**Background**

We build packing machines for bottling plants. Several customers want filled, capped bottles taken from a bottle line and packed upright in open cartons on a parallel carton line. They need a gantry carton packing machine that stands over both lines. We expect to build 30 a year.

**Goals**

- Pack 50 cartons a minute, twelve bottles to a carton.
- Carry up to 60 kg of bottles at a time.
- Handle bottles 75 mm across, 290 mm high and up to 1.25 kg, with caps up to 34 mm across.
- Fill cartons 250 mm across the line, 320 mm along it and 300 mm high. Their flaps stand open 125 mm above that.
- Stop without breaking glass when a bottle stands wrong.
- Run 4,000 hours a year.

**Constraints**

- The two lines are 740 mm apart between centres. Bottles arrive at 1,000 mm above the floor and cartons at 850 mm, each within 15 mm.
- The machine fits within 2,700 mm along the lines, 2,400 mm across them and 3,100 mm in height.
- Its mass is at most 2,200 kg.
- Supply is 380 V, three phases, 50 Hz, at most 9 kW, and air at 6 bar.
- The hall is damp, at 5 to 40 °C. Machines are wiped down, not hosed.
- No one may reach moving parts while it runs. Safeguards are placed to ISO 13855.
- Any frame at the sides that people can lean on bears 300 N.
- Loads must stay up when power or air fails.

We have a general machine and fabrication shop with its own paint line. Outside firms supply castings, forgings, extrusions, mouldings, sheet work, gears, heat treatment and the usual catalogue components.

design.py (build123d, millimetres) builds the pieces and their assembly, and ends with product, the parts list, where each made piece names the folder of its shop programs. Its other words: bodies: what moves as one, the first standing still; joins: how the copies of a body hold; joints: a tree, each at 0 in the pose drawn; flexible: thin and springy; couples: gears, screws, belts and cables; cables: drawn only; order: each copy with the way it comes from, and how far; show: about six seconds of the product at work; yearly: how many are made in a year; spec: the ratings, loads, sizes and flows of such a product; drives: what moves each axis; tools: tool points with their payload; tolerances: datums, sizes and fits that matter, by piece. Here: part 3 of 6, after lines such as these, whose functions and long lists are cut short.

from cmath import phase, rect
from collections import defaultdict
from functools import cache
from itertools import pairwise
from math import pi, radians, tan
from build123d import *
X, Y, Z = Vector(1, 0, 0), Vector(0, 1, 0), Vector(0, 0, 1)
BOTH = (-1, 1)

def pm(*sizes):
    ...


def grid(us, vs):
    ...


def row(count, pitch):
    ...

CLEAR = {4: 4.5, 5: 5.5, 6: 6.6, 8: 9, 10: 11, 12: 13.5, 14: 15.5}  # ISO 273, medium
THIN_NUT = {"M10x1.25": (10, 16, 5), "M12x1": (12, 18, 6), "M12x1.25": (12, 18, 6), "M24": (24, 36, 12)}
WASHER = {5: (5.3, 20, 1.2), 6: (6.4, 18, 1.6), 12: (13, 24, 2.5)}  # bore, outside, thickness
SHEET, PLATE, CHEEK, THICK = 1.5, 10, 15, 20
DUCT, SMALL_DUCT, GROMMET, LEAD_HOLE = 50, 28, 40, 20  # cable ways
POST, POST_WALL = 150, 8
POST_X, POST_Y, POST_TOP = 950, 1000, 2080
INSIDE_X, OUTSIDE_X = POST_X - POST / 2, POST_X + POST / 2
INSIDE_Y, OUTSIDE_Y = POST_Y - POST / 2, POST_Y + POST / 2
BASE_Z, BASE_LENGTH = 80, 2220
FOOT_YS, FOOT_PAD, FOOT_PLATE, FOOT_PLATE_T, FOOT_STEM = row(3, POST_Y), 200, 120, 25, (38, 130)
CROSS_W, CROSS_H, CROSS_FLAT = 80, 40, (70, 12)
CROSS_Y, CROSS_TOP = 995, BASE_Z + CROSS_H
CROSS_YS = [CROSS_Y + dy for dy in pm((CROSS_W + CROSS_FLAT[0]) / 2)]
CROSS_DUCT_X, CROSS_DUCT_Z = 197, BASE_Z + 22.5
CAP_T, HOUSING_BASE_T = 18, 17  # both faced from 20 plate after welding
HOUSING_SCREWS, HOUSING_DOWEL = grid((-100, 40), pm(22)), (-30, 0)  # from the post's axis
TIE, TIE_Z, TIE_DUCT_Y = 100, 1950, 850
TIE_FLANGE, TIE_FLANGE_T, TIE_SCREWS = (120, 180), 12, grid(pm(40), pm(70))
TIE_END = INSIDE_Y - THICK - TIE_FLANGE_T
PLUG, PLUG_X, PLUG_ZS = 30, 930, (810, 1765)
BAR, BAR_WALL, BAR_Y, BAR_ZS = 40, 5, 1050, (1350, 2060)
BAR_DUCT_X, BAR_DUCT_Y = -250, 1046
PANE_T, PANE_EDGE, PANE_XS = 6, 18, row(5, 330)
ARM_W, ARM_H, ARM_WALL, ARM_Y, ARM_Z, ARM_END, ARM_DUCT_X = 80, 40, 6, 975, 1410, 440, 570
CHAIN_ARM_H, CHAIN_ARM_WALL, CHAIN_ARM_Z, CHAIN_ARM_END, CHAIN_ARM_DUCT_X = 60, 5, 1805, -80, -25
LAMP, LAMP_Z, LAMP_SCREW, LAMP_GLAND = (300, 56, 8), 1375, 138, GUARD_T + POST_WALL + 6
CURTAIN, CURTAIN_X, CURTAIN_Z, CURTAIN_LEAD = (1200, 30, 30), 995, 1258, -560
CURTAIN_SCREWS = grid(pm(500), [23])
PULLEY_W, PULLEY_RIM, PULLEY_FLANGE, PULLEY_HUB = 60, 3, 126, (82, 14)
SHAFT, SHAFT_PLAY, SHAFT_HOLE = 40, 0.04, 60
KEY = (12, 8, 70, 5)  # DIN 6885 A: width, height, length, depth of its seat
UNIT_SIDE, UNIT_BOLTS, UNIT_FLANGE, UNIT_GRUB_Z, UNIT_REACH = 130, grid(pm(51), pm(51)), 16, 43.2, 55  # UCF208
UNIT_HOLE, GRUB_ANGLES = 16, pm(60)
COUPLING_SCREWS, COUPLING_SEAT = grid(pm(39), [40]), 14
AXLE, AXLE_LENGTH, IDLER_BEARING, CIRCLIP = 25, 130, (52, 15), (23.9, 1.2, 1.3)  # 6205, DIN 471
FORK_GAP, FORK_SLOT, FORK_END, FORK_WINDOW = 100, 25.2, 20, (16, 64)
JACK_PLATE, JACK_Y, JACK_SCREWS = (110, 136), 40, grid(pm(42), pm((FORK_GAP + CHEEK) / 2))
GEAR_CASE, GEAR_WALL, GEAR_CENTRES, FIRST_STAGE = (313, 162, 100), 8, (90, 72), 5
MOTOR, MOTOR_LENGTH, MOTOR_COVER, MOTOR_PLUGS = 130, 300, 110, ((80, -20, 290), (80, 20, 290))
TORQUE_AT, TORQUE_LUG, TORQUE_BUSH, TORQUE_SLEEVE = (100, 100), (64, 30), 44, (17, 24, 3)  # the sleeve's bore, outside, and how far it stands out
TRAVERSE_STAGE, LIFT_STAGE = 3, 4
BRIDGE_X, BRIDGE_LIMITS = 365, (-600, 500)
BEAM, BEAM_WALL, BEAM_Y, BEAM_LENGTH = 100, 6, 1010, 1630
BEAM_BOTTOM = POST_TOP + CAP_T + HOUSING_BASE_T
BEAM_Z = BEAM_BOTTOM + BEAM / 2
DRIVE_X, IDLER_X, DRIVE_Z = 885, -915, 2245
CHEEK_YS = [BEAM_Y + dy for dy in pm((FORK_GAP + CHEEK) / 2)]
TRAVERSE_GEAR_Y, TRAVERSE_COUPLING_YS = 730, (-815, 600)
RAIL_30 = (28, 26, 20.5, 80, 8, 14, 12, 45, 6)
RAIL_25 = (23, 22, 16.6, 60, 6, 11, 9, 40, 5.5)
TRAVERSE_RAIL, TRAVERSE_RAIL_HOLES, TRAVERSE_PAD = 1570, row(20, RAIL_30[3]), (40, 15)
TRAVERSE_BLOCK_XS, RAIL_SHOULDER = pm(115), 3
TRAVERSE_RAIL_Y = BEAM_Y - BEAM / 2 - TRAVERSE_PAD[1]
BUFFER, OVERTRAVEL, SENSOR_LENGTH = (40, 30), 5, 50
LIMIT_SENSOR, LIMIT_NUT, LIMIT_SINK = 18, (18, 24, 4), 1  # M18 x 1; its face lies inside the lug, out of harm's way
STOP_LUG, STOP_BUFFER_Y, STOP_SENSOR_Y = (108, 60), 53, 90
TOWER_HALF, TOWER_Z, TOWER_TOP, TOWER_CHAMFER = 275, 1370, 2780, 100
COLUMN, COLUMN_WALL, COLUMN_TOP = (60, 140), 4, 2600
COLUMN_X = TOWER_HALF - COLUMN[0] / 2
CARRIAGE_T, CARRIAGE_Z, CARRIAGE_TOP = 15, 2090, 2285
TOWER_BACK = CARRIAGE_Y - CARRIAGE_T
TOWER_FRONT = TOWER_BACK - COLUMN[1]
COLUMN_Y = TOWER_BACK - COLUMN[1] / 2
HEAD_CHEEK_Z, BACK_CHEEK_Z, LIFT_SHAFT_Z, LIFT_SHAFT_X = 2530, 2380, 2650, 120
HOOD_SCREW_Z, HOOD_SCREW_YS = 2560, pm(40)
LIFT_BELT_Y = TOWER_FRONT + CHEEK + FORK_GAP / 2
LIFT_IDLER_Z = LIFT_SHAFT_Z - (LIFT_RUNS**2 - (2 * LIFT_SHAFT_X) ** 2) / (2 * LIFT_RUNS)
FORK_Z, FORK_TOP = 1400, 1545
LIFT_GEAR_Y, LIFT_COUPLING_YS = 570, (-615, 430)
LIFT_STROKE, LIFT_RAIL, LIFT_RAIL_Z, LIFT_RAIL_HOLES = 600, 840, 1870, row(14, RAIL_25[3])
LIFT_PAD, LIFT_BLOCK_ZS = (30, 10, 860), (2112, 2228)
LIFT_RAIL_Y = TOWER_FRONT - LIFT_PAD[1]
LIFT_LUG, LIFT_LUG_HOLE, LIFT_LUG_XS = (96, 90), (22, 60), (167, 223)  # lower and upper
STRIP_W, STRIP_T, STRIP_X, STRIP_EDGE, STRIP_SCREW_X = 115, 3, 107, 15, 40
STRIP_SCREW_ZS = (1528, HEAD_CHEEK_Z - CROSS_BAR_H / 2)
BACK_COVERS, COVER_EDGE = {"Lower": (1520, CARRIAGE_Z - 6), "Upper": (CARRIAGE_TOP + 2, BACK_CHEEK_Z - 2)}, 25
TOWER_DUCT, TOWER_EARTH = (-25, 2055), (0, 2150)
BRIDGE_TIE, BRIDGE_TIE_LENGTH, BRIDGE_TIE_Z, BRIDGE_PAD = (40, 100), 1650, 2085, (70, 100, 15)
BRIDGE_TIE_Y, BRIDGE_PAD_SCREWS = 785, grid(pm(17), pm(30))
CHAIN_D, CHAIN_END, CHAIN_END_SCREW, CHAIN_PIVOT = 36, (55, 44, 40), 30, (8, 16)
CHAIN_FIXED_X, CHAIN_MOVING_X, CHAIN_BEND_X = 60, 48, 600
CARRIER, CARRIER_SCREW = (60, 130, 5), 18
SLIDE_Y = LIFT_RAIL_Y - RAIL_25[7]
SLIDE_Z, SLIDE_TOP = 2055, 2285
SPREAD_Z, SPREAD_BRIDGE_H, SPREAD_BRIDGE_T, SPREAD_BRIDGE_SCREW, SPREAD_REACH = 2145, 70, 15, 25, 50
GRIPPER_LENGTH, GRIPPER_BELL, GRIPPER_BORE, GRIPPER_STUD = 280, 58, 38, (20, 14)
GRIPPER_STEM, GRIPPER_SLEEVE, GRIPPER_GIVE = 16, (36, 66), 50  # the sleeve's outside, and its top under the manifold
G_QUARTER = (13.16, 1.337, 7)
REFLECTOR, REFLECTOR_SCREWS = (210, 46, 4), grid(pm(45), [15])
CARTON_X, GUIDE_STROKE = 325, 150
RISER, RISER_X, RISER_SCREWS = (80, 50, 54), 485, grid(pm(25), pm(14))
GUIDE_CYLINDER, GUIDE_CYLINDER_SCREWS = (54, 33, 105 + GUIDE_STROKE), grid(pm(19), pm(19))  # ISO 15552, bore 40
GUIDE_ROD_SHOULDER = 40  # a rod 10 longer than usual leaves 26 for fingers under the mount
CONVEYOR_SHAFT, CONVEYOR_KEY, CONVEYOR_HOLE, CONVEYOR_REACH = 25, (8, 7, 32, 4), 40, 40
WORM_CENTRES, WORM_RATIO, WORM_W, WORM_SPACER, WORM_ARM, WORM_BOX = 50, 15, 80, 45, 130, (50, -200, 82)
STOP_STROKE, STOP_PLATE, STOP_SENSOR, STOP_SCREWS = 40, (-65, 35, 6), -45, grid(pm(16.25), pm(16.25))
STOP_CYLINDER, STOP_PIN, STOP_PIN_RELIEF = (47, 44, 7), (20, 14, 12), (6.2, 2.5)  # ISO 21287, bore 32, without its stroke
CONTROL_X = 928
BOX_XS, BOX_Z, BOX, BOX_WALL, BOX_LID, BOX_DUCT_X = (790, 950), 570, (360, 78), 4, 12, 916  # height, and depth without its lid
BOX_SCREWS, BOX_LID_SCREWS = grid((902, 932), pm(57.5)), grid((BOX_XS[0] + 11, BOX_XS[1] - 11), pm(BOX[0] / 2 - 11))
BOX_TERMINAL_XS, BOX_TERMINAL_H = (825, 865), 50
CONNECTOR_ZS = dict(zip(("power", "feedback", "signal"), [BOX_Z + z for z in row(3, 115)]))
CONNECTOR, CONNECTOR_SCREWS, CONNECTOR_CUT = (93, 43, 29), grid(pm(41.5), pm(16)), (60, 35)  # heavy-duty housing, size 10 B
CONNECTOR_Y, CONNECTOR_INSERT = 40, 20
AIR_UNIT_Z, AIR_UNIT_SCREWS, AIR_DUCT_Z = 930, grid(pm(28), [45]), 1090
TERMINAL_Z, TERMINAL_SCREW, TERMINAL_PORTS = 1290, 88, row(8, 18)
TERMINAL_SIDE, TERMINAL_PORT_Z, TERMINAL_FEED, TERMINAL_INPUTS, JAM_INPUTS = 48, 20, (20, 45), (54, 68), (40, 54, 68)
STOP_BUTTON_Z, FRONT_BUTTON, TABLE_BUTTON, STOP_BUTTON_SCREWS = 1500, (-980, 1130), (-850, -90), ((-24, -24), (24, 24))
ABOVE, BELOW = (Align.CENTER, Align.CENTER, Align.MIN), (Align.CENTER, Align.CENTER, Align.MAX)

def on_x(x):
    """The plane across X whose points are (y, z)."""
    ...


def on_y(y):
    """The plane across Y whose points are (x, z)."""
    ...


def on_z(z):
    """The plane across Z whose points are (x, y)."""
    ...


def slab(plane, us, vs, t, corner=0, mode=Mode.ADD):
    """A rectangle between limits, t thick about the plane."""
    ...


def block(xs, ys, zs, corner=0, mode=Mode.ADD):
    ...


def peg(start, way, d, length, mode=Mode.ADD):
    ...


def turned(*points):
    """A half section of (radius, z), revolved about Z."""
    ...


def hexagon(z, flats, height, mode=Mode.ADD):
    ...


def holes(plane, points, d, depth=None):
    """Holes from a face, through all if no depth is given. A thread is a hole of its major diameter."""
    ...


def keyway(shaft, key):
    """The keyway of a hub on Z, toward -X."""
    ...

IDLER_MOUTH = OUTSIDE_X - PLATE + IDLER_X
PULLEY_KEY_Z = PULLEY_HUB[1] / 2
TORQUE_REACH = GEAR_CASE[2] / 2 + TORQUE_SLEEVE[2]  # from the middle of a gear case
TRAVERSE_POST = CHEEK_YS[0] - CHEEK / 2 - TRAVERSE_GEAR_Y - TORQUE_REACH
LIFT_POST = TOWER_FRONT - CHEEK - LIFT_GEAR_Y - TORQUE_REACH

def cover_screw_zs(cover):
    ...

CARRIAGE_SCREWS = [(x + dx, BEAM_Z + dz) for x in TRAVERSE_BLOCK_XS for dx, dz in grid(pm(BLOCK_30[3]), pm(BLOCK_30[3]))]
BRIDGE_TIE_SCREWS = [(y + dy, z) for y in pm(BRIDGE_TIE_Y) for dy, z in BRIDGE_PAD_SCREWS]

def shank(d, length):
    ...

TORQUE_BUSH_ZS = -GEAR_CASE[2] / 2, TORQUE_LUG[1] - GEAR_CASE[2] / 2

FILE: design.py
TORQUE_SLEEVE_ZS = -TORQUE_REACH, TORQUE_BUSH_ZS[1] + TORQUE_SLEEVE[2]


@cache
def make_gear_case():
    """Its torque lug holds a rubber bush."""
    length, width, height = GEAR_CASE
    lay, motor, face = GEAR_CENTRES[0], sum(GEAR_CENTRES), height / 2
    xs, wall = (-width / 2, length - width / 2), GEAR_WALL
    with BuildPart() as case:
        block(xs, pm(width / 2), pm(face), 25)
        block([TORQUE_AT[0] + dx for dx in pm(TORQUE_LUG[0] / 2)], (0, TORQUE_AT[1]), TORQUE_BUSH_ZS)
        peg((*TORQUE_AT, -face), Z, *TORQUE_LUG)
        block((xs[0] + wall, xs[1] - wall), pm(width / 2 - wall), pm(face - wall), 25 - wall, Mode.SUBTRACT)
        peg((*TORQUE_AT, -face), Z, TORQUE_BUSH + wall, TORQUE_LUG[1])
        peg((*TORQUE_AT, -face), Z, TORQUE_BUSH, TORQUE_LUG[1], Mode.SUBTRACT)
        holes(Plane.XY, [(0, 0)], 55.05)
        holes(Plane.XY, [(lay, 0)], 25.05, face - 2)
        holes(on_z(face), [(motor, 0)], 26, 2 * wall)
    return case.part


@cache
def make_output_wheel(stage):
    """The hollow output with its wheel. The gearbox's teeth are drawn as their pitch circles"""
    r, face = GEAR_CENTRES[0] * stage / (stage + 1) - 0.1, GEAR_CASE[2] / 2
    inside = face - GEAR_WALL - 0.05
    with BuildPart() as wheel:
        turned((SHAFT / 2, -face), (27.5, -face), (27.5, -inside), (29, -inside), (29, -35), (r, -35), (r, 0), (29, 0),
               (29, inside), (27.5, inside), (27.5, face), (SHAFT / 2, face))
        keyway(SHAFT, KEY)
    return wheel.part


@cache
def make_layshaft(stage):
    pinion, wheel = GEAR_CENTRES[0] / (stage + 1) - 0.1, GEAR_CENTRES[1] * FIRST_STAGE / (FIRST_STAGE + 1) - 0.1
    inside = GEAR_CASE[2] / 2 - GEAR_WALL - 0.05
    with BuildPart() as shaft:
        turned((0, -inside - 5), (12.5, -inside - 5), (12.5, -inside), (16, -inside), (16, -35), (pinion, -35), (pinion, 0), (16, 0), (16, 5),
               (wheel, 5), (wheel, 30), (16, 30), (16, inside), (12.5, inside), (12.5, inside + 5), (0, inside + 5))
    return shaft.part


@cache
def make_motor_housing():
    with BuildPart() as housing:
        block(pm(MOTOR / 2), pm(MOTOR / 2), (0, 14), 12)
        Cylinder(MOTOR / 2 - 0.5, MOTOR_LENGTH, align=ABOVE)
        peg((0, 0, 14), Z, 118, MOTOR_LENGTH - 28, Mode.SUBTRACT)
        holes(Plane.XY, [(0, 0)], 35.05)
    return housing.part


@cache
def make_motor_cover():
    r, top = MOTOR / 2 - 0.5, MOTOR_LENGTH + MOTOR_COVER
    with BuildPart() as cover:
        turned((r - 4, MOTOR_LENGTH), (r, MOTOR_LENGTH), (r, top - 6), (r - 6, top), (0, top), (0, top - 5), (r - 8, top - 5), (r - 4, top - 9))
        for x, y, z in MOTOR_PLUGS:  # keyed angle plugs for power with brake, and for the encoder
            block((58, x + 13), (y - 13, y + 13), (z + 40, z + 68))
            peg((x, y, z), Z, 24, 40)
    return cover.part


@cache
def make_motor_rotor():
    pinion, end = GEAR_CENTRES[1] / (FIRST_STAGE + 1) - 0.1, MOTOR_LENGTH - 14.05
    with BuildPart() as rotor:
        turned((0, -45), (pinion, -45), (pinion, 0.5), (17.5, 0.5), (17.5, 14.05), (20, 14.05), (20, 75), (33, 75), (33, 225), (20, 225), (20, end),
               (17.5, end), (17.5, MOTOR_LENGTH - 0.5), (10, MOTOR_LENGTH - 0.5), (10, MOTOR_LENGTH + 95), (0, MOTOR_LENGTH + 95))
    return rotor.part


@cache
def make_worm_case():
    """Output on Z, the motor toward -Y, with its torque arm and terminal box."""
    face, (box_x, box_y, box_z) = WORM_W / 2, WORM_BOX
    with BuildPart() as case:
        block((-52, 78), pm(58), pm(face), 12)
        block((70, WORM_ARM + 16), pm(16), (-face, PLATE - face), 10)
        peg((WORM_CENTRES, -58, 0), -Y, 76, 14)
        peg((WORM_CENTRES, -72, 0), -Y, 128, 210)
        block((box_x - 36, box_x + 36), (box_y, box_y + 76), (50, box_z + 16), 6)
        block((-46, 72), pm(52), pm(face - 6), 6, Mode.SUBTRACT)
        peg((WORM_CENTRES, 0, 0), -Y, 22.05, 100, Mode.SUBTRACT)
        peg((WORM_CENTRES, -90, 0), -Y, 62, 130, Mode.SUBTRACT)
        holes(Plane.XY, [(0, 0)], 40.05)
        holes(Plane.XY, [(WORM_ARM, 0)], CLEAR[10])
    return case.part


@cache
def make_worm_wheel():
    """Wheel and worm are drawn as their pitch circles"""
    face, r = WORM_W / 2, WORM_CENTRES - 11.1
    with BuildPart() as wheel:
        turned((CONVEYOR_SHAFT / 2, -face), (20, -face), (20, 6.05 - face), (23, 6.05 - face), (23, -12), (r, -12), (r, 12), (23, 12),
               (23, face - 6.05), (20, face - 6.05), (20, face), (CONVEYOR_SHAFT / 2, face))
        keyway(CONVEYOR_SHAFT, CONVEYOR_KEY)
    return wheel.part


@cache
def make_worm_rotor():
    with BuildPart() as rotor:
        turned((0, -45), (11, -45), (11, 90.05), (30.6, 90.05), (30.6, 219.95), (0, 219.95))
    return rotor.part


# ------------------------------------------------------------------------------------------------------------ bought: air
def piston_rod(d, piston, zs, shoulder, thread=(0, 0)):
    """A piston between zs, and its rod up to the shoulder with a stud on it."""
    Cylinder(d / 2, shoulder, align=ABOVE)
    peg((0, 0, zs[1]), Z, d, -zs[1])
    peg((0, 0, zs[0]), Z, piston - 0.1, zs[1] - zs[0])
    if thread[0]:
        peg((0, 0, shoulder), Z, *thread)


def spread_ports(stroke):
    return [(30, 0, -10), (30, 0, -58 - stroke)]


def switch_rail(lead, length):
    """A cylinder's two position switches, on its side toward +X."""
    x, y, z = lead
    block((x - 7, x), (y - 3, y + 3), (z - length / 2, z + length / 2))


def spread_switch(stroke):
    return 25, 0, -35 - stroke / 2


@cache
def make_spread_cylinder(stroke):
    """Round, bore 32; the nose seats at z = 0."""
    with BuildPart() as barrel:
        Cylinder(19, 70 + stroke, align=BELOW)
        Cylinder(15, 26, align=ABOVE)
        for x, y, z in spread_ports(stroke):
            peg((x, y, z), -X, 12, 13)
        switch_rail(spread_switch(stroke), stroke + 10)
        peg((0, 0, -25), -Z, 32, stroke + 20.2, Mode.SUBTRACT)
        peg((0, 0, -26), Z, 12.05, 60, Mode.SUBTRACT)
    return barrel.part


@cache
def make_spread_rod(stroke):
    with BuildPart() as rod:
        piston_rod(12, 32, (-45.1 - stroke, -25.1 - stroke), SPREAD_REACH - THICK / 2 - THIN_NUT["M10x1.25"][2], (10, 22))
    return rod.part


GUIDE_PORTS, GUIDE_PORT_DEPTH = [(GUIDE_CYLINDER[0] / 2, 0, z) for z in (-16, 16 - GUIDE_CYLINDER[2])], 9
GUIDE_SWITCH = (GUIDE_CYLINDER[0] / 2 + 4, 0, -GUIDE_CYLINDER[2] / 2)


@cache
def make_guide_cylinder():
    side, cap, length = GUIDE_CYLINDER
    with BuildPart() as barrel:
        block(pm(side / 2 - 2), pm(side / 2 - 2), (-length, 0), 10)
        for z in (-cap, -length):
            block(pm(side / 2), pm(side / 2), (z, z + cap), 5)
        Cylinder(17.5, 21.3, align=ABOVE)
        for port in GUIDE_PORTS:
            peg(port, -X, G_QUARTER[0], GUIDE_PORT_DEPTH, Mode.SUBTRACT)
        switch_rail(GUIDE_SWITCH, GUIDE_STROKE + 20)
        peg((0, 0, -cap), -Z, 40, length - 2 * cap, Mode.SUBTRACT)
        peg((0, 0, -cap), Z, 16.05, 60, Mode.SUBTRACT)
        holes(Plane.XY, GUIDE_CYLINDER_SCREWS, 6, 16)
    return barrel.part


@cache
def make_guide_piston():
    _, cap, length = GUIDE_CYLINDER
    with BuildPart() as rod:
        piston_rod(16, 40, (cap - length + 0.1, -cap - GUIDE_STROKE - 0.1), GUIDE_ROD_SHOULDER, (12, 24))
    return rod.part


CHECK_INLET, CHECK_BRANCH, CHECK_PILOT = (24, 0, 15), (-14, 0, 15), (-14, 0, 27)


@cache
def make_check_valve():
    """It locks the air in its end of the cylinder until the other end's line, through that valve's branch, presses on its pilot."""
    d, _, length = G_QUARTER
    with BuildPart() as valve:
        Cylinder(d / 2, length, align=BELOW)
        hexagon(0, 17, 6)
        Cylinder(8, 32, align=ABOVE)
        peg(CHECK_INLET, -X, 12, CHECK_INLET[0])
        for port in (CHECK_BRANCH, CHECK_PILOT):
            peg(port, X, 9, -port[0])
    return valve.part


def stop_ports(stroke):
    side, length, _ = STOP_CYLINDER
    return [(side / 2 + 12, y, z) for y, z in ((-8, -9), (8, 9 - length - stroke))]


def stop_switch(stroke):
    side, length, _ = STOP_CYLINDER
    return side / 2 + 4, 0, -(length + stroke) / 2


@cache
def make_stop_cylinder(stroke):
    side, length, _ = STOP_CYLINDER
    with BuildPart() as barrel:
        block(pm(side / 2), pm(side / 2), (-length - stroke, 0), 5)
        for port in stop_ports(stroke):
            peg(port, -X, 11, 12)
        switch_rail(stop_switch(stroke), stroke + 10)
        peg((0, 0, -18), -Z, 32, stroke + 16.2, Mode.SUBTRACT)
        peg((0, 0, 0), -Z, 12.05, 20, Mode.SUBTRACT)
        holes(Plane.XY, STOP_SCREWS, 6, 16)
    return barrel.part


@cache
def make_stop_piston(stroke):
    with BuildPart() as rod:
        piston_rod(12, 32, (-34.1 - stroke, -18.1 - stroke), STOP_CYLINDER[2])
        holes(on_z(STOP_CYLINDER[2]), [(0, 0)], 8, 14)
    return rod.part


BLADDER_ZS, BLADDER_D = (18 - GRIPPER_LENGTH, 68 - GRIPPER_LENGTH), 46


STEM_HEAD, STEM_HEAD_ZS = 22, (-124, -130)


@cache
def make_gripper_stem():
    """Hollow; the stud seats at z = 0."""
    (stud, reach), r, head, (neck, end) = GRIPPER_STUD, GRIPPER_STEM / 2, STEM_HEAD / 2, STEM_HEAD_ZS
    with BuildPart() as stem:
        turned((3, reach), (stud / 2, reach), (stud / 2, 0), (15, 0), (15, -14), (r, -14), (r, neck), (head, neck), (head, end), (3, end))
    return stem.part


@cache
def make_gripper():
    """The bell hangs on the stem's head. On a bottle that stands wrong it slides up the stem, against the unit's own spring."""
    bell, bore, room, mouth = GRIPPER_BELL / 2, GRIPPER_BORE / 2, BLADDER_D / 2, -GRIPPER_LENGTH
    (sleeve, drop), stem, head, (neck, end) = GRIPPER_SLEEVE, GRIPPER_STEM / 2 + 0.05, STEM_HEAD / 2 + 0.05, STEM_HEAD_ZS
    with BuildPart() as gripper:
        turned((stem, -drop), (sleeve / 2, -drop), (sleeve / 2, -158), (bell, -172), (bell, mouth), (bell - 3, mouth), (bore, mouth + 12),
               (bore, BLADDER_ZS[0]), (room, BLADDER_ZS[0]), (room, BLADDER_ZS[1]), (bore, BLADDER_ZS[1]), (bore, -190), (0, -190),
               (0, end - GRIPPER_GIVE), (head, end - GRIPPER_GIVE), (head, neck), (stem, neck))
    return gripper.part


FITTING_H = 21


@cache
def make_push_in_fitting():
    d, _, length = G_QUARTER
    with BuildPart() as fitting:
        Cylinder(d / 2, length, align=BELOW)
        hexagon(0, 16, 8)
        Cylinder(7, FITTING_H, align=ABOVE)
        holes(Plane.XY, [(0, 0)], 6)
        holes(on_z(FITTING_H), [(0, 0)], 8, 16)
    return fitting.part


@cache
def make_valve_terminal():
    with BuildPart() as terminal:
        block(pm(TERMINAL_SCREW + 12), pm(40), (0, 8), 4)
        block(pm(75), pm(40), (0, 56))
        for x in TERMINAL_PORTS:
            block((x - 8, x + 8), pm(36), (56, 62))  # the valves
            for side in BOTH:
                peg((x, side * TERMINAL_SIDE, TERMINAL_PORT_Z), Y * -side, 13, 8)
        for x in pm(TERMINAL_FEED[0]):  # air inlet and bus plug
            peg((x, TERMINAL_SIDE, TERMINAL_FEED[1]), -Y, 18, 8)
        for x, side in grid(TERMINAL_INPUTS, BOTH):
            peg((side * x, side * TERMINAL_SIDE, TERMINAL_FEED[1]), Y * -side, 10, 8)
        for x in JAM_INPUTS:
            peg((x, -TERMINAL_SIDE, TERMINAL_FEED[1]), Y, 10, 8)
        holes(Plane.XY, grid(pm(TERMINAL_SCREW), [0]), CLEAR[6])
    return terminal.part


AIR_OUTLETS, AIR_SWITCH, AIR_DUMP = ((68, 32, 18), (68, 32, 40)), (82, 32, 30), (36, 26, 66)


@cache
def make_air_unit():
    """Lock-out valve, filter regulator, safety dump valve with soft start, and branch with pressure switch; y is up."""
    with BuildPart() as unit:
        block(pm(42), (-20, 56), (0, 4), 4)
        for x in (-36, 0, 36, 72):
            block((x - 17.5, x + 17.5), (-20, 32), (4, 50), 3)
        block((-50, 86), (-8, 20), (14, 40))
        block((21, 51), (-14, 26), (50, 80), 3)  # the dump valve's two solenoids
        peg((36, -20, 28), -Y, 22, 45)  # its silencer
        peg((0, -20, 28), -Y, 36, 85)  # filter bowl
        peg((0, -20, 28), -Y, 30, 80, Mode.SUBTRACT)
        peg((0, 6, 50), Z, 32, 10)  # gauge
        peg((-36, 6, 50), Z, 24, 14)  # lock-out knob
        holes(on_x(-53.5), [(6, 27)], 20.96, 14)  # G1/2 inlet
        holes(Plane.XY, AIR_UNIT_SCREWS, CLEAR[6])
    return unit.part


# ------------------------------------------------------------------------------------------------------ bought: electrics
@cache
def make_sensor(d):
    """Its fine thread has a pitch of 1; it looks along +Z from z = 0."""
    with BuildPart() as sensor:
        shank(d, SENSOR_LENGTH - 10)
        Cylinder(d / 2 - 1, SENSOR_LENGTH, align=BELOW)
    return sensor.part


@cache
def make_reflector():
    width, height, t = REFLECTOR
    with BuildPart() as reflector:
        block(pm(width / 2), pm(height / 2), (0, t), 3)
        holes(Plane.XY, REFLECTOR_SCREWS, CLEAR[4])
    return reflector.part


@cache
def make_light_curtain():
    length, width, height = CURTAIN
    with BuildPart() as curtain:
        block(pm(length / 2), pm(width / 2), (0, height))
        for x, y in CURTAIN_SCREWS:
            block((x - 10, x + 10), (0, y + 7), (0, 4), 3)
        block(pm(length / 2 - 15), pm(8), (height - 1, height), 2, Mode.SUBTRACT)  # window
        holes(Plane.XY, CURTAIN_SCREWS, CLEAR[5])
    return curtain.part


@cache
def make_status_lamp():
    length, width, height = LAMP
    with BuildPart() as lamp:
        block(pm(length / 2), pm(width / 2), (0, height), 4)
        holes(Plane.XY, grid(pm(LAMP_SCREW), [0]), CLEAR[4])
        holes(on_z(height), grid(pm(LAMP_SCREW), [0]), 9, 4)
        peg((0, 0, 0), -Z, LEAD_HOLE - 2, LAMP_GLAND)  # its plug reaches into the post
    return lamp.part


@cache
def make_connector():
    length, width, height = CONNECTOR
    with BuildPart() as housing:
        block(pm(length / 2), pm(width / 2), (0, 4), 4)
        block(pm(36.5), pm(width / 2), (0, height), 4)
        block(pm(28), pm(16), (-CONNECTOR_INSERT, 0), 2)
        block(pm(31), pm(17), (14, height), 2, Mode.SUBTRACT)
        block((-31, -25), (11, 17), (14, 26))  # keys the plug
        holes(on_z(14), grid(row(6, 9), row(3, 9)), 3, 8)  # all three sockets are drawn with 18 poles
        holes(Plane.XY, CONNECTOR_SCREWS, CLEAR[4])
    return housing.part


SOCKET_SCREWS = [(CONNECTOR_Y + dy, z - BOX_Z + dz) for z in CONNECTOR_ZS.values() for dz, dy in CONNECTOR_SCREWS]


@cache
def make_terminal_box():
    """x is from the middle of the frame, y from the post's face. Its row of terminals is drawn as one block"""
    (left, right), (height, depth), wall, zs = BOX_XS, BOX, BOX_WALL, [z - BOX_Z for z in CONNECTOR_ZS.values()]
    with BuildPart() as box:
        slab(on_y(depth / 2), BOX_XS, pm(height / 2), depth, 2 * wall)
        slab(on_y(depth), (left + wall, right - wall), pm(height / 2 - wall), 2 * (depth - wall), wall, Mode.SUBTRACT)
        for x, z in BOX_LID_SCREWS:
            peg((x, 0, z), Y, 16, depth)
        block(BOX_TERMINAL_XS, (wall, BOX_TERMINAL_H), pm(height / 2 - 20))
        holes(on_y(depth), BOX_LID_SCREWS, 5, 14)
        holes(Plane.XZ, grid([BOX_DUCT_X], zs), DUCT)
        holes(Plane.XZ, BOX_SCREWS, CLEAR[6])
        for z in zs:
            slab(on_x(left), [CONNECTOR_Y + dy for dy in pm(CONNECTOR_CUT[1] / 2)], [z + dz for dz in pm(CONNECTOR_CUT[0] / 2)], 3 * wall, 3, Mode.SUBTRACT)
        holes(on_x(left), SOCKET_SCREWS, 4, 2 * wall)
    return box.part


@cache
def make_terminal_box_lid():
    (left, right), (height, depth) = BOX_XS, BOX
    with BuildPart() as lid:
        slab(on_y(depth + BOX_LID / 2), BOX_XS, pm(height / 2), BOX_LID, 2 * BOX_WALL)
        slab(on_y(depth), (left + 20, right - 20), pm(height / 2 - BOX_WALL), 2 * (BOX_LID - 3), BOX_WALL, Mode.SUBTRACT)
        holes(Plane.XZ, BOX_LID_SCREWS, CLEAR[5])
    return lid.part


LUG_MOUTH = (18.4, 0, 2.8)


@cache
def make_earth_lug():
    x, _, z = LUG_MOUTH
    with BuildPart() as lug:
        Cylinder(6, 1, align=ABOVE)
        block((0, x - 5), pm(2.4), (0, 1))
        peg(LUG_MOUTH, -X, 2 * z - 0.2, 6.2)
        peg(LUG_MOUTH, -X, 3.4, 5, Mode.SUBTRACT)
        holes(Plane.XY, [(0, 0)], 6.4)
    return lug.part


@cache
def make_stop_box():
    with BuildPart() as box:
        block(pm(34), pm(34), (0, 53), 6)
        block(pm(17), pm(30), (3, 50), mode=Mode.SUBTRACT)
        holes(Plane.XY, STOP_BUTTON_SCREWS, CLEAR[5])
        holes(on_z(53), STOP_BUTTON_SCREWS, 11, 49)
    return box.part


@cache
def make_stop_button():
    with BuildPart() as button:
        turned((0, 53), (14.75, 53), (14.75, 64), (11, 64), (11, 73), (20, 77), (20, 88), (14, 92), (0, 92))
    return button.part


LIFT_CHAIN_Y = (TOWER_FRONT - STRIP_T + SLIDE_Y) / 2  # both runs lie midway between strip and slide


@cache
def make_chain_end(side):
    """The chain hinges on its two holes. A plain bracket is screwed on by its floor; a side bracket by its cheek, and its chain curls along that face."""
    (length, width, height), (pin, reach) = CHAIN_END, CHAIN_PIVOT
    top = LIFT_CHAIN_Y - SLIDE_Y + height / 2 if side else height
    with BuildPart() as bracket:
        block(pm(length / 2), pm(CHAIN_END_SCREW + 8), (0, 3), 3)
        block(pm(length / 2), pm(width / 2), (0, top))
        block(pm(length), pm(width / 2 - 3), (top - height + 2, top - 2), mode=Mode.SUBTRACT)
        holes(Plane.XY, grid([0], pm(CHAIN_END_SCREW)), CLEAR[5])
        holes(Plane.XY if side else Plane.XZ, [(-reach, 0) if side else (reach, height / 2)], pin)
    return bracket.part


# --------------------------------------------------------------------------------------- places and order of assembly
PLACES, BODIES, JOINS, ORDER = defaultdict(list), defaultdict(list, frame=[]), [], []
JOINTS, COUPLES, DRIVES = [], [], []
AS_DRAWN, TURNED, FLIPPED = Rot(0, 0, 0), Rot(0, 0, 180), Rot(180, 0, 0)
OUTWARD = {1: AS_DRAWN, -1: TURNED}  # a piece drawn for the right side or the rear end, at its own side or end
SHAFT_R = (SHAFT - SHAFT_PLAY) / 2


def listed(vector):
    return [round(size, 3) + 0.0 for size in Vector(vector)]

def at(point, way=Z, across=None):
    """The place whose z points along way, and whose x along across."""
    if across is None:
        across = Y if abs(way.X) > 0.5 else X
    return Plane(point, across, way).location


def spot(seat, x=0, y=0, z=0):
    return (seat * Pos(x, y, z)).position


def joint(name, kind, on, point, axis, **words):
    """Each joint has the name of the body that it moves."""
    JOINTS.append({"name": name, "type": kind, "on": on, "moves": name, "at": listed(point), "axis": listed(axis), **words})


class Bench:
    """Steps of assembly. The moves of a step lead from the piece's place outward."""

    def __init__(self, body="frame", steps=None):
        self.body, self.steps = body, [] if steps is None else steps

    def step(self, copies, moves, **words):
        if len(moves) == 1:
            words |= {"from": listed(moves[0].normalized()), "travel": round(moves[0].length)}
        elif moves:
            words["path"] = [listed(move) for move in moves]
        self.steps.append({"put": copies, **words})

    def unit(self, parts, *moves, **words):
        """Parts of (name, place, body) that go in together."""
        copies = []
        for name, place, body in parts:
            PLACES[name].append(place)
            copies.append(f"{name}-{len(PLACES[name])}")
            BODIES[body or self.body].append(copies[-1])
        self.step(copies, moves, **words)
        return copies

    def fit(self, name, places, *moves, body=None, **joins):
        """Copies of one piece; weld=, press= and so on name the copies that each is joined to."""
        copies = self.unit([(name, place, body) for place in (places if isinstance(places, list) else [places])], *moves)
        JOINS.extend([copy, other, kind] for kind, others in joins.items() for copy in copies for other in others)
        return copies

    def screws(self, name, points, way, body=None, room=5, then=()):
        """They come from room beyond their own length."""
        length = int(name.partition(",")[0].rpartition("x")[2])
        return self.fit(name, [at(point, way) for point in points], way * (length + room), *then, body=body)

    def nuts(self, name, points, way, travel=45, body=None, then=()):
        return self.fit(name, [at(point, way) for point in points], way * travel, *then, body=body)

    def grub_screws(self, name, unit, reach, z, body):
        """The two set screws of a bearing unit."""
        for angle in GRUB_ANGLES:
            ring = unit * Rot(0, 0, angle)
            self.screws(name, [spot(ring, reach, 0, z)], spot(ring, 1) - ring.position, body)

    def earth(self, point, way, across):
        """A ring terminal on a face that is masked for painting."""
        self.fit("Earth lug", at(point, way, across), way * 30)
        self.screws("Screw M6x10, thread lock", [Vector(point) + way], way)

    def sleeved_screws(self, screw, d, sleeve, points, way, t):
        """Through plastic t thick, whose outer face holds the points; the sleeves take the screws' preload."""
        self.fit(sleeve, [at(point, -way) for point in points], way * (t + 200))
        self.fit(f"Large washer M{d}", [at(point, way) for point in points], way * 200)
        self.screws(screw, [Vector(point) + way * WASHER[d][2] for point in points], way, room=200)

    def take(self, name, bench, *moves):
        ORDER.append({"group": name, "steps": bench.steps})
        self.step([f"@{name}"], moves)

    def sensor(self, face, way, depth, name="Sensor", nut="Thin nut M12x1", then=()):
        """A sensor through a plate whose back lies depth behind the sensor's face."""
        self.fit(name, at(face, way), way * -(depth + 10))
        self.nuts(nut, [Vector(face) - way * depth], -way, SENSOR_LENGTH, then=then)

    def limit_sensor(self, point, way):
        """In a stop lug, whose face holds the point."""
        self.sensor(Vector(point) - way * LIMIT_SINK, way, CHEEK - LIMIT_SINK, "Limit sensor", "Limit sensor nut")

    def chain_end(self, name, seat, way):
        self.fit(name, seat, way * 200)
        self.screws("Screw M5x10, thread lock", [spot(seat, 0, y, 3) for y in pm(CHAIN_END_SCREW)], way, room=200)

    def stop_button(self, seat):
        out = spot(seat, z=1) - seat.position
        self.unit([("Emergency stop box", seat, None), ("Emergency stop button", seat, None)], out * 50)
        self.fit("Screw M5x10", [seat * Pos(*screw, 4) for screw in STOP_BUTTON_SCREWS], out * 80)


def erect_frame(line):
    """One weldment, MIG with fillets of 4, 309L filler where the stainless cross tubes meet it; then the feet, ties and panes."""
    base_z, cross_z = BASE_Z + POST / 2, BASE_Z + CROSS_H / 2
    beams = {-1: line.fit("Base beam", Pos(-POST_X, 0, base_z) * TURNED)}
    tubes = {s: line.fit("Cross tube", [Pos(0, s * y, cross_z) * (turn if s > 0 else FLIPPED) for y, turn in zip(CROSS_YS, (AS_DRAWN, TURNED))],
                         Z * 200, weld=beams[-1]) for s in BOTH}
    beams[1] = line.fit("Base beam", Pos(POST_X, 0, base_z), X * 200, weld=tubes[-1] + tubes[1])
    posts, holes_for = {}, []
    for s in BOTH:
        line.fit("Cross flat", Pos(0, s * CROSS_Y, CROSS_TOP - CROSS_FLAT[1] / 2), Z * 200, weld=tubes[s])
    for a in BOTH:
        line.fit("Foot plate", [Pos(a * POST_X, y, BASE_Z - FOOT_PLATE_T / 2) for y in FOOT_YS], Z * -50, weld=beams[a])
        for s in BOTH:
            name = f"{'Rear' if s > 0 else 'Front'} {'right' if a > 0 else 'left'} post"
            posts[a, s] = line.fit(name, Pos(a * POST_X, s * POST_Y, 0), Z * 100, weld=beams[a])
            line.fit("Post cap", Pos(a * POST_X, s * POST_Y, POST_TOP + CAP_T / 2) * OUTWARD[a], Z * 50, weld=posts[a, s])
            line.fit("Tie pad", Pos(a * POST_X, s * (INSIDE_Y - THICK / 2), TIE_Z), Y * -s * 50, weld=posts[a, s])
    for s in BOTH:
        line.fit("Guard bar", [Pos(0, s * BAR_Y, z) * OUTWARD[s] for z in BAR_ZS[s < 0:]], Y * s * 100, weld=posts[-1, s] + posts[1, s])
        arm = line.fit("Guide arm", Pos(ARM_END, s * ARM_Y, ARM_Z), Y * -s * 150, weld=posts[1, s])
        line.fit("Gusset", Pos(INSIDE_X, s * ARM_Y, ARM_Z - ARM_H / 2), Y * -s * 150, weld=posts[1, s] + arm)
        line.fit("Riser", Pos(RISER_X, s * ARM_Y, ARM_Z + ARM_H / 2), Z * 50, weld=arm)
        holes_for.append((arm, ARM_END, ARM_DUCT_X, s, ARM_Z, ARM_H, "Guide arm plug"))
    infeed = line.fit("Infeed guard bar", Pos(0, -BAR_Y, BAR_ZS[0]), Y * -100, weld=posts[-1, -1] + posts[1, -1])
    arm = line.fit("Chain arm", Pos(CHAIN_ARM_END, ARM_Y, CHAIN_ARM_Z), Y * -150, weld=posts[1, 1])
    holes_for.append((arm, CHAIN_ARM_END, CHAIN_ARM_DUCT_X, 1, CHAIN_ARM_Z, CHAIN_ARM_H, "Chain arm plug"))

    for x, y in grid(pm(POST_X), FOOT_YS):
        foot = Bench()
        foot.fit("Levelling foot", Pos(x, y, 0))
        foot.nuts("Thin nut M24", [(x, y, BASE_Z - FOOT_PLATE_T - THIN_NUT["M24"][2])], Z, 100)
        line.take(f"foot {len(PLACES['Levelling foot'])}", foot, Z * -100)
    for a in BOTH:
        tie = Bench()
        bar = tie.fit("Tie", Pos(a * POST_X, 0, TIE_Z))
        for s in BOTH:
            tie.fit("Tie flange", Pos(a * POST_X, s * (TIE_END + TIE_FLANGE_T / 2), TIE_Z), Y * s * 50, weld=bar)
        tie.fit("Cable bushing", Pos(a * POST_X, TIE_DUCT_Y, TIE_Z + TIE / 2), Z * 20, press=bar)
        line.take(f"tie {len(PLACES['Tie'])}", tie, X * a * 300)
        for s in BOTH:
            line.screws("Screw M12x30", [(a * POST_X + x, s * TIE_END, TIE_Z + z) for x, z in TIE_SCREWS], Y * -s)
    for a, s in grid(BOTH, BOTH):  # with these out, a hand reaches every turn of the cables in the base
        line.fit("Base plug", at((a * POST_X, s * BASE_LENGTH / 2, base_z), Y * s), Y * s * 30, press=beams[a])
    line.fit("Lead bushing", at((BAR_DUCT_X, -BAR_Y, BAR_ZS[0] - BAR / 2), -Z), Z * -20, press=infeed)
    for arm, end, duct, s, z, height, plug in holes_for:
        line.fit(plug, at((end, s * ARM_Y, z), -X), X * -30, press=arm)
        line.fit("Cable bushing", Pos(duct, s * ARM_Y, z + height / 2), Z * 20, press=arm)
    for cross, x, y in zip(tubes[1], (CROSS_DUCT_X, -CROSS_DUCT_X), CROSS_YS):
        line.fit("Cable bushing", Pos(x, y, CROSS_TOP), Z * 20, press=[cross])
    line.fit("Cable bushing", at((CONTROL_X, OUTSIDE_Y, AIR_DUCT_Z), Y), Y * 20, press=posts[1, 1])
    for s in BOTH:
        line.fit("Hole plug", [at((PLUG_X, s * POST_Y - POST / 2, z), -Y) for z in PLUG_ZS], Y * -20, snap=posts[1, s])
        line.fit("Hole plug", at((-PLUG_X, s * POST_Y + POST / 2, PLUG_ZS[0]), Y), Y * 20, snap=posts[-1, s])
        pane_y = BAR_Y - BAR / 2 - PANE_T
        line.fit("End pane", Pos(0, s * (pane_y + PANE_T / 2), sum(BAR_ZS) / 2), Z * -800, Y * s * 200)
        line.sleeved_screws("Button screw M5x16", 5, "Pane sleeve", [(x, s * pane_y, z) for x, z in grid(PANE_XS, BAR_ZS)], Y * -s, PANE_T)
    line.chain_end("Chain end bracket", Pos(CHAIN_FIXED_X, ARM_Y, CHAIN_ARM_Z + CHAIN_ARM_H / 2), Z)


def key_at(seat, shaft, key, z):
    return seat * Pos(key[3] - shaft / 2, 0, z) * Rot(0, -90, 0)


def mount_pulley(bench, stub, centre, s, faces, body):
    """A pulley between two cheeks, on a stub shaft in two flanged units."""
    seat = at(centre, Y * s, Z)
    pulley = bench.fit("Pulley", seat, Z * 250, body=body)
    shaft = Bench(body)
    copy = shaft.fit(stub, seat)
    shaft.fit("Key 12x8x70", key_at(seat, SHAFT, KEY, PULLEY_KEY_Z), Z * -20)
    bench.take(copy[0].lower(), shaft, Y * s * 550)
    for y, way, travel in zip(faces, (Y * -s, Y * s), (400, 100)):
        unit = at((centre.X, s * y, centre.Z), way, Z)
        bench.unit([("Square bearing unit", unit, None), ("Square unit ring", unit, body)], way * travel)
        bench.screws("Screw M14x30", [spot(unit, *bolt, UNIT_FLANGE) for bolt in UNIT_BOLTS], way, room=45)
        bench.grub_screws("Set screw M8x8, thread lock", unit, SHAFT_R + 8, UNIT_GRUB_Z, body)
    bench.screws("Set screw M8x20, thread lock", [spot(seat, SHAFT_R + 20, 0, (PULLEY_W + PULLEY_HUB[1]) / 2)], Z, body)
    return pulley + copy


GEAR_SEATS = {"Traverse": at((DRIVE_X, TRAVERSE_GEAR_Y, DRIVE_Z), -Y, -Z), "Lift": at((BRIDGE_X - LIFT_SHAFT_X, LIFT_GEAR_Y, LIFT_SHAFT_Z), -Y, X)}


def weld_torque_post(bench, axis, length, cheek):
    bench.fit(f"{axis} torque post", GEAR_SEATS[axis] * Pos(*TORQUE_AT, -TORQUE_REACH - length), Y * -50, weld=cheek)


def mount_gearmotor(bench, axis, turn, stage):
    """Slid onto the drive stub; its rubber bush is screwed to the torque post and lets the case follow the shaft. Gives stator and rotor."""
    name, face, seat = axis.lower(), GEAR_CASE[2] / 2, GEAR_SEATS[axis]
    hub, lug = at(seat.position, -Y, Z), seat * Pos(*TORQUE_AT)
    lay, motor = seat * Pos(GEAR_CENTRES[0], 0, 0), seat * Pos(sum(GEAR_CENTRES), 0, face) * Rot(0, 0, turn)
    bench.fit("Key 12x8x70", key_at(hub, SHAFT, KEY, 0), Z * -20, body=f"{name} shaft")
    _, wheel, layshaft, rotor, stator, *_ = bench.unit(
        [(f"{axis} gear case", seat, None), (f"{axis} output wheel", hub, f"{name} shaft"), (f"{axis} layshaft", lay, f"{name} layshaft"),
         (f"{axis} rotor", motor, f"{name} rotor")]
        + [(f"{axis} {part}", motor, None) for part in ("stator", "motor housing", "brake", "encoder", "motor cover")]
        + [(f"{axis} {part}", lug, None) for part in ("torque bush", "torque sleeve")], Y * -250)
    bench.screws("Screw M16x60, thread lock", [spot(lug, z=TORQUE_SLEEVE_ZS[1])], -Y)
    for body, place in (("shaft", hub), ("layshaft", lay), ("rotor", motor)):
        joint(f"{name} {body}", "hinge", bench.body, place.position, Y)
    COUPLES.append({"follows": f"{name} layshaft", "drive": f"{name} shaft", "ratio": -stage, "between": [layshaft, wheel], "unit": True})
    COUPLES.append({"follows": f"{name} rotor", "drive": f"{name} layshaft", "ratio": -FIRST_STAGE, "between": [rotor, layshaft], "unit": True})
    return [stator, rotor]


def mount_line_shaft(line, axis, x, z, coupling_ys, stubs):
    """Joins the two stubs. The bellows take up what the stubs are out of line; the clamps let the two ends be set in step."""
    body, seats = f"{axis.lower()} shaft", [Pos(x, y, z) * OUTWARD[-s] for s, y in zip(BOTH, coupling_ys)]
    hubs = [line.fit("Bellows coupling", seat, Y * -s * 40, Z * 300, body=body, clamp=[stub])[0] for s, seat, stub in zip(BOTH, seats, stubs)]
    pipe, = line.fit(f"{axis} line tube", at((x, sum(coupling_ys) / 2, z), Y, Z), Z * 300, body=body, clamp=hubs)
    for seat, stub in zip(seats, stubs):
        line.fit("Coupling cap 40", seat, Z * 100, body=body, clamp=[stub])
        line.fit("Coupling cap 50", seat, Z * 100, body=body, clamp=[pipe])
        line.screws("Screw M12x35", [spot(seat, dx, side * dy, COUPLING_SEAT) for side in BOTH for dx, dy in COUPLING_SCREWS], Z, body)


def mount_idler(bench, body, centre, way, mouth):
    """Slid into its fork; two jack screws draw it along way and tension the belt."""
    seat, half, width = at(centre, Y, way), PULLEY_W / 2, IDLER_BEARING[1]
    wheel, jack = Bench(bench.body), Bench(bench.body)
    idler = wheel.fit("Idler", seat, body=body)
    for side in BOTH:
        place = seat * Pos(0, 0, side * (half - width / 2) - width / 2)
        outer, _ = wheel.unit([("Idler bearing outer ring", place, body), ("Idler bearing inner ring", place, None)], Y * side * 30)
        JOINS.append([outer, idler[0], "press"])
    axle = wheel.fit("Idler axle", seat, Y * 130)
    for side in BOTH:
        wheel.fit("Circlip", at(centre + Y * side * half, Y * side), Y * side * 40, snap=axle)
    plate = at(centre + way * (mouth + PLATE / 2), way, Y.cross(way))
    jack.fit("Jack plate", plate)
    jack.screws("Hex screw M8x120", [spot(plate, 0, y, PLATE / 2) for y in pm(JACK_Y)], way)
    jack.nuts("Nut M8", [spot(plate, 0, y, -PLATE / 2) for y in pm(JACK_Y)], -way, 120)
    wheel.take(f"{body} jack", jack, way * 40)
    bench.take(f"{body} set", wheel, way * 200)
    bench.screws("Screw M5x20", [spot(plate, *screw, PLATE / 2) for screw in JACK_SCREWS], way)
    joint(body, "hinge", bench.body, centre, Y)
    return idler[0]


def end_name(s):
    return "rear" if s > 0 else "front"


STOP_XS = {a: limit + a * (TOWER_HALF + OVERTRAVEL + BUFFER[1]) for a, limit in zip(BOTH, BRIDGE_LIMITS)}
STOP_Z, STOP_ROOT = BEAM_BOTTOM + STOP_LUG[1] / 2, CHEEK_YS[0] - CHEEK / 2
WHEELS = {}  # (axis, end): the belt, its pulley and its idler


def build_traverse(line):
    stubs = []
    for s in BOTH:
        weldment = Bench()
        beam = weldment.fit("Traverse beam", Pos(0, s * BEAM_Y, BEAM_Z) * OUTWARD[s])
        weldment.fit("Traverse rail pad", Pos(0, s * TRAVERSE_RAIL_Y, BEAM_Z) * OUTWARD[s], Y * -s * 50, weld=beam)
        for a, name, x in ((-1, "Idler cheek", IDLER_X), (1, "Drive cheek", DRIVE_X)):
            base = weldment.fit("Housing base", Pos(a * POST_X, s * POST_Y, BEAM_BOTTOM - HOUSING_BASE_T / 2) * OUTWARD[a], Z * -50, weld=beam)
            cheeks = weldment.fit(name, [Pos(x, s * y, DRIVE_Z) for y in CHEEK_YS], Z * 250, weld=base + beam)
            weldment.fit("Stop lug", Pos(STOP_XS[a] + a * CHEEK / 2, s * STOP_ROOT, STOP_Z) * OUTWARD[s], Y * -s * 80, weld=cheeks[:1] + base)
        if s > 0:
            weld_torque_post(weldment, "Traverse", TRAVERSE_POST, cheeks[:1])
        line.take(f"{end_name(s)} beam", weldment, Z * 300)
        for a in BOTH:
            corner = Pos(a * POST_X, s * POST_Y, BEAM_BOTTOM) * OUTWARD[a]
            line.fit("Washer M12", [corner * Pos(*screw) for screw in HOUSING_SCREWS], Z * 300)
            line.screws("Screw M12x35, thread lock", [spot(corner, *screw, WASHER[12][2]) for screw in HOUSING_SCREWS], Z)
            line.fit("Dowel", corner * Pos(*HOUSING_DOWEL, -30), Z * 300, press=[f"Post cap-{a + (s + 5) // 2}"])
        rail = at((0, s * TRAVERSE_RAIL_Y, BEAM_Z), Y * -s, X)
        line.fit("Traverse rail", rail, Y * -s * 150)
        line.screws("Screw M8x25", [spot(rail, x, 0, RAIL_30[1] - RAIL_30[6]) for x in TRAVERSE_RAIL_HOLES], Y * -s, room=150)
        for x in TRAVERSE_BLOCK_XS[::-1]:
            line.fit("Traverse block", rail * Pos(BRIDGE_X + x, 0, 0), X * -(BRIDGE_X + x + TRAVERSE_RAIL / 2 + 55), Y * -s * 200, body="traverse")
        for a in BOTH:
            line.fit("Buffer", at((STOP_XS[a], s * (STOP_ROOT - STOP_BUFFER_Y), STOP_Z), X * -a), X * -a * 20)
            if s > 0:
                line.limit_sensor((STOP_XS[a], STOP_ROOT - STOP_SENSOR_Y, STOP_Z), X * -a)
        pulley, stub = mount_pulley(line, "Traverse drive stub" if s > 0 else "Traverse stub", Vector(DRIVE_X, s * BEAM_Y, DRIVE_Z), s,
                                    (STOP_ROOT, OUTSIDE_Y), "traverse shaft")
        idler = mount_idler(line, f"{end_name(s)} traverse idler", Vector(IDLER_X, s * BEAM_Y, DRIVE_Z), -X, IDLER_MOUTH)
        loop, = line.unit([("Traverse belt", Pos(DRIVE_X, s * BEAM_Y, DRIVE_Z), None)], in_place="threaded")
        WHEELS["traverse", s] = loop, pulley, idler
        stubs.append(stub)
    motor = mount_gearmotor(line, "Traverse", 90, TRAVERSE_STAGE)
    mount_line_shaft(line, "Traverse", DRIVE_X, DRIVE_Z, TRAVERSE_COUPLING_YS, stubs)
    # 9.5 N m x 15 x 0.95 at a pitch radius of 61.1; 3000 rpm / 15 x 384 mm a turn. The peak is set in the drive
    DRIVES.append({"joint": "traverse", "by": motor, "rated": 2220, "peak": 4450, "speed": 1280, "brake": True})


LIFT_LUG_ZS = SLIDE_Z - LIFT_STROKE - OVERTRAVEL - BUFFER[1], SLIDE_TOP + OVERTRAVEL + BUFFER[1]  # the lugs' faces
LIFT_SENSORS = [Vector(BRIDGE_X + x - LIFT_LUG_HOLE[0], TOWER_FRONT - LIFT_LUG_HOLE[1], z) for x, z in zip(LIFT_LUG_XS, LIFT_LUG_ZS)]
TOWER_LUG = at((BRIDGE_X + TOWER_EARTH[0], TOWER_BACK, TOWER_EARTH[1]), -Y, -Z)


def build_tower(s):
    """Welded, milled and fitted out on a bench. Gives that bench and the tower's stub."""
    def place(x, y, z=0):
        return Pos(BRIDGE_X + x, s * y, z)

    tower, inward, end = Bench("traverse"), Y * -s, end_name(s)
    left = tower.fit("Column", place(-COLUMN_X, COLUMN_Y) * OUTWARD[s])
    forks = tower.fit("Fork plate", [place(0, LIFT_BELT_Y + dy, LIFT_IDLER_Z) for dy in pm((FORK_GAP + CHEEK) / 2)], X * 50, weld=left)
    bar = tower.fit("Tower cross bar", place(0, TOWER_FRONT + PLATE / 2, STRIP_SCREW_ZS[1]), X * 50, weld=left)
    right = tower.fit("Column", place(COLUMN_X, COLUMN_Y) * OUTWARD[s], X * 50, weld=forks + bar)
    front = tower.fit("Head cheek", place(0, TOWER_FRONT - CHEEK / 2, LIFT_SHAFT_Z), inward * 50, weld=left + right)
    if s > 0:
        weld_torque_post(tower, "Lift", LIFT_POST, front)
    tower.fit("Back cheek", place(0, TOWER_BACK + CHEEK / 2, LIFT_SHAFT_Z), inward * -50, weld=left + right)
    tower.fit("Carriage", place(0, TOWER_BACK + CARRIAGE_T / 2) * OUTWARD[s], inward * -50, weld=left + right)
    for x, column in zip(pm(COLUMN_X), (left, right)):
        tower.fit("Lift rail pad", place(x, LIFT_RAIL_Y, LIFT_RAIL_Z) * OUTWARD[s], inward * 50, weld=column)
    tower.fit("Bridge pad", place(-TOWER_HALF - BRIDGE_PAD[2] / 2, BRIDGE_TIE_Y, BRIDGE_TIE_Z), X * -50, weld=left)
    for x, z, up, root in zip(LIFT_LUG_XS, LIFT_LUG_ZS, (1, -1), (forks[:1], right)):
        tower.fit("Lift stop lug", place(x, TOWER_FRONT, z - up * CHEEK / 2) * (AS_DRAWN if s > 0 else FLIPPED), inward * 50, weld=root)

    for (x, column), (z, way) in grid(zip(pm(COLUMN_X), (left, right)), ((TOWER_Z, -Z), (COLUMN_TOP, Z))):
        tower.fit("Column plug", at(spot(place(x, COLUMN_Y, z)), way), way * 200, press=column)
    for x, z, up, face in zip(LIFT_LUG_XS, LIFT_LUG_ZS, (1, -1), LIFT_SENSORS):
        tower.fit("Buffer", at(spot(place(x + LIFT_LUG_HOLE[0], TOWER_FRONT - LIFT_LUG_HOLE[1], z)), Z * up), Z * up * 20)
        if s > 0:
            tower.limit_sensor(face, Z * up)
    for x in pm(COLUMN_X):
        rail = at(spot(place(x, LIFT_RAIL_Y, LIFT_RAIL_Z)), inward, Z)
        tower.fit("Lift rail", rail, Z * -30, inward * 150)
        tower.screws("Screw M6x20", [spot(rail, z, 0, RAIL_25[1] - RAIL_25[6]) for z in LIFT_RAIL_HOLES], inward, room=150)
        for z in LIFT_BLOCK_ZS[::-1]:
            tower.fit("Lift block", rail * Pos(z - LIFT_RAIL_Z, 0, 0), Z * (TOWER_Z - 100 - z), body="lift")
    faces = TOWER_FRONT - CHEEK, TOWER_BACK + CHEEK
    drive, back = [spot(place(x, LIFT_BELT_Y, LIFT_SHAFT_Z)) for x in pm(LIFT_SHAFT_X)]
    pulley, stub = mount_pulley(tower, "Lift drive stub" if s > 0 else "Lift stub", drive, s, faces, "lift shaft")
    second, _ = mount_pulley(tower, "Return shaft", back, s, faces, f"{end} return shaft")
    joint(f"{end} return shaft", "hinge", "traverse", back, Y)
    idler = mount_idler(tower, f"{end} lift idler", spot(place(-LIFT_SHAFT_X, LIFT_BELT_Y, LIFT_IDLER_Z)), -Z, LIFT_IDLER_Z - FORK_Z)
    if s > 0:
        motor = mount_gearmotor(tower, "Lift", -90, LIFT_STAGE)
        # 9.5 N m x 20 x 0.95 at a pitch radius of 61.1; 3000 rpm / 20 x 384 mm a turn
        DRIVES.append({"joint": "lift", "by": motor, "rated": 2950, "peak": 8800, "speed": 960, "brake": True})
    loop, = tower.unit([("Lift belt", place(0, LIFT_BELT_Y, LIFT_SHAFT_Z), None)], in_place="threaded")
    WHEELS["lift", s] = loop, pulley, idler
    COUPLES.append({"follows": f"{end} return shaft", "drive": "lift shaft", "between": [second, pulley], "belt": loop})
    tower.fit("Hood", place(0, COLUMN_Y, LIFT_SHAFT_Z), Z * 300)
    for a in BOTH:
        points = [spot(place(a * (TOWER_HALF + SHEET), COLUMN_Y + y, HOOD_SCREW_Z)) for y in HOOD_SCREW_YS]
        tower.screws("Button screw M4x8, thread lock", points, X * a)
    for cover in BACK_COVERS:
        duct = s > 0 and cover == "Lower"
        sheet = tower.fit("Cable cover" if duct else f"{cover} back cover", place(0, TOWER_BACK + SHEET / 2), inward * -200)
        if duct:
            tower.fit("Cable bushing", at(spot(place(TOWER_DUCT[0], TOWER_BACK + SHEET, TOWER_DUCT[1])), Y), Y * 20, press=sheet)
        points = [spot(place(x, TOWER_BACK + SHEET, z)) for x, z in grid(pm(COLUMN_X), cover_screw_zs(cover))]
        tower.screws("Button screw M4x8, thread lock", points, -inward)
    if s > 0:
        tower.earth(spot(TOWER_LUG), -Y, -Z)
    return tower, stub


def hoist_bridge(bridge):
    """Towers and tie are joined on the floor and lowered as one, until the carriages' ledges rest on the blocks. Gives the two stubs."""
    (rear, rear_stub), (front, front_stub) = build_tower(1), build_tower(-1)
    pair, tie, carrier = Bench("traverse"), Bench("traverse"), Bench("traverse")
    tie_x = BRIDGE_X - TOWER_HALF - BRIDGE_PAD[2]
    bar = tie.fit("Bridge tie", Pos(tie_x - BRIDGE_TIE[0] / 2, 0, BRIDGE_TIE_Z))
    for s in BOTH:
        tie.fit("Bridge tie plug", at((tie_x - BRIDGE_TIE[0] / 2, s * BRIDGE_TIE_LENGTH / 2, BRIDGE_TIE_Z), Y * s), Y * s * 30, press=bar)
    pair.take("rear tower", rear)
    pair.take("bridge tie", tie, X * -100)
    pair.take("front tower", front, X * 100)
    # The tie's screws are tightened last, when both carriages lie on their blocks
    pair.fit("Screw M10x16, thread lock", [at((tie_x - COLUMN_WALL, y, BRIDGE_TIE_Z + z), -X) for y, z in BRIDGE_TIE_SCREWS], X * -80)
    bridge.take("towers", pair, Z * 1100)
    for s in BOTH:
        bridge.screws("Screw M8x25", [(BRIDGE_X + x, s * TOWER_BACK, z) for x, z in CARRIAGE_SCREWS], Y * -s, room=300)
    under = Pos(BRIDGE_X + CHAIN_MOVING_X, TOWER_BACK, CARRIAGE_Z - CARRIER[2])
    carrier.fit("Chain carrier", under * Pos(0, 0, CARRIER[2] / 2))
    carrier.chain_end("Chain end bracket", at(spot(under, 0, ARM_Y - TOWER_BACK), -Z), -Z)
    bridge.take("chain carrier", carrier, Y * 6, Z * -80, X * -600, Y * -400)
    bridge.screws("Screw M6x16", [spot(under, x, CARRIAGE_T / 2) for x in pm(CARRIER_SCREW)], -Z, room=300)
    return front_stub, rear_stub
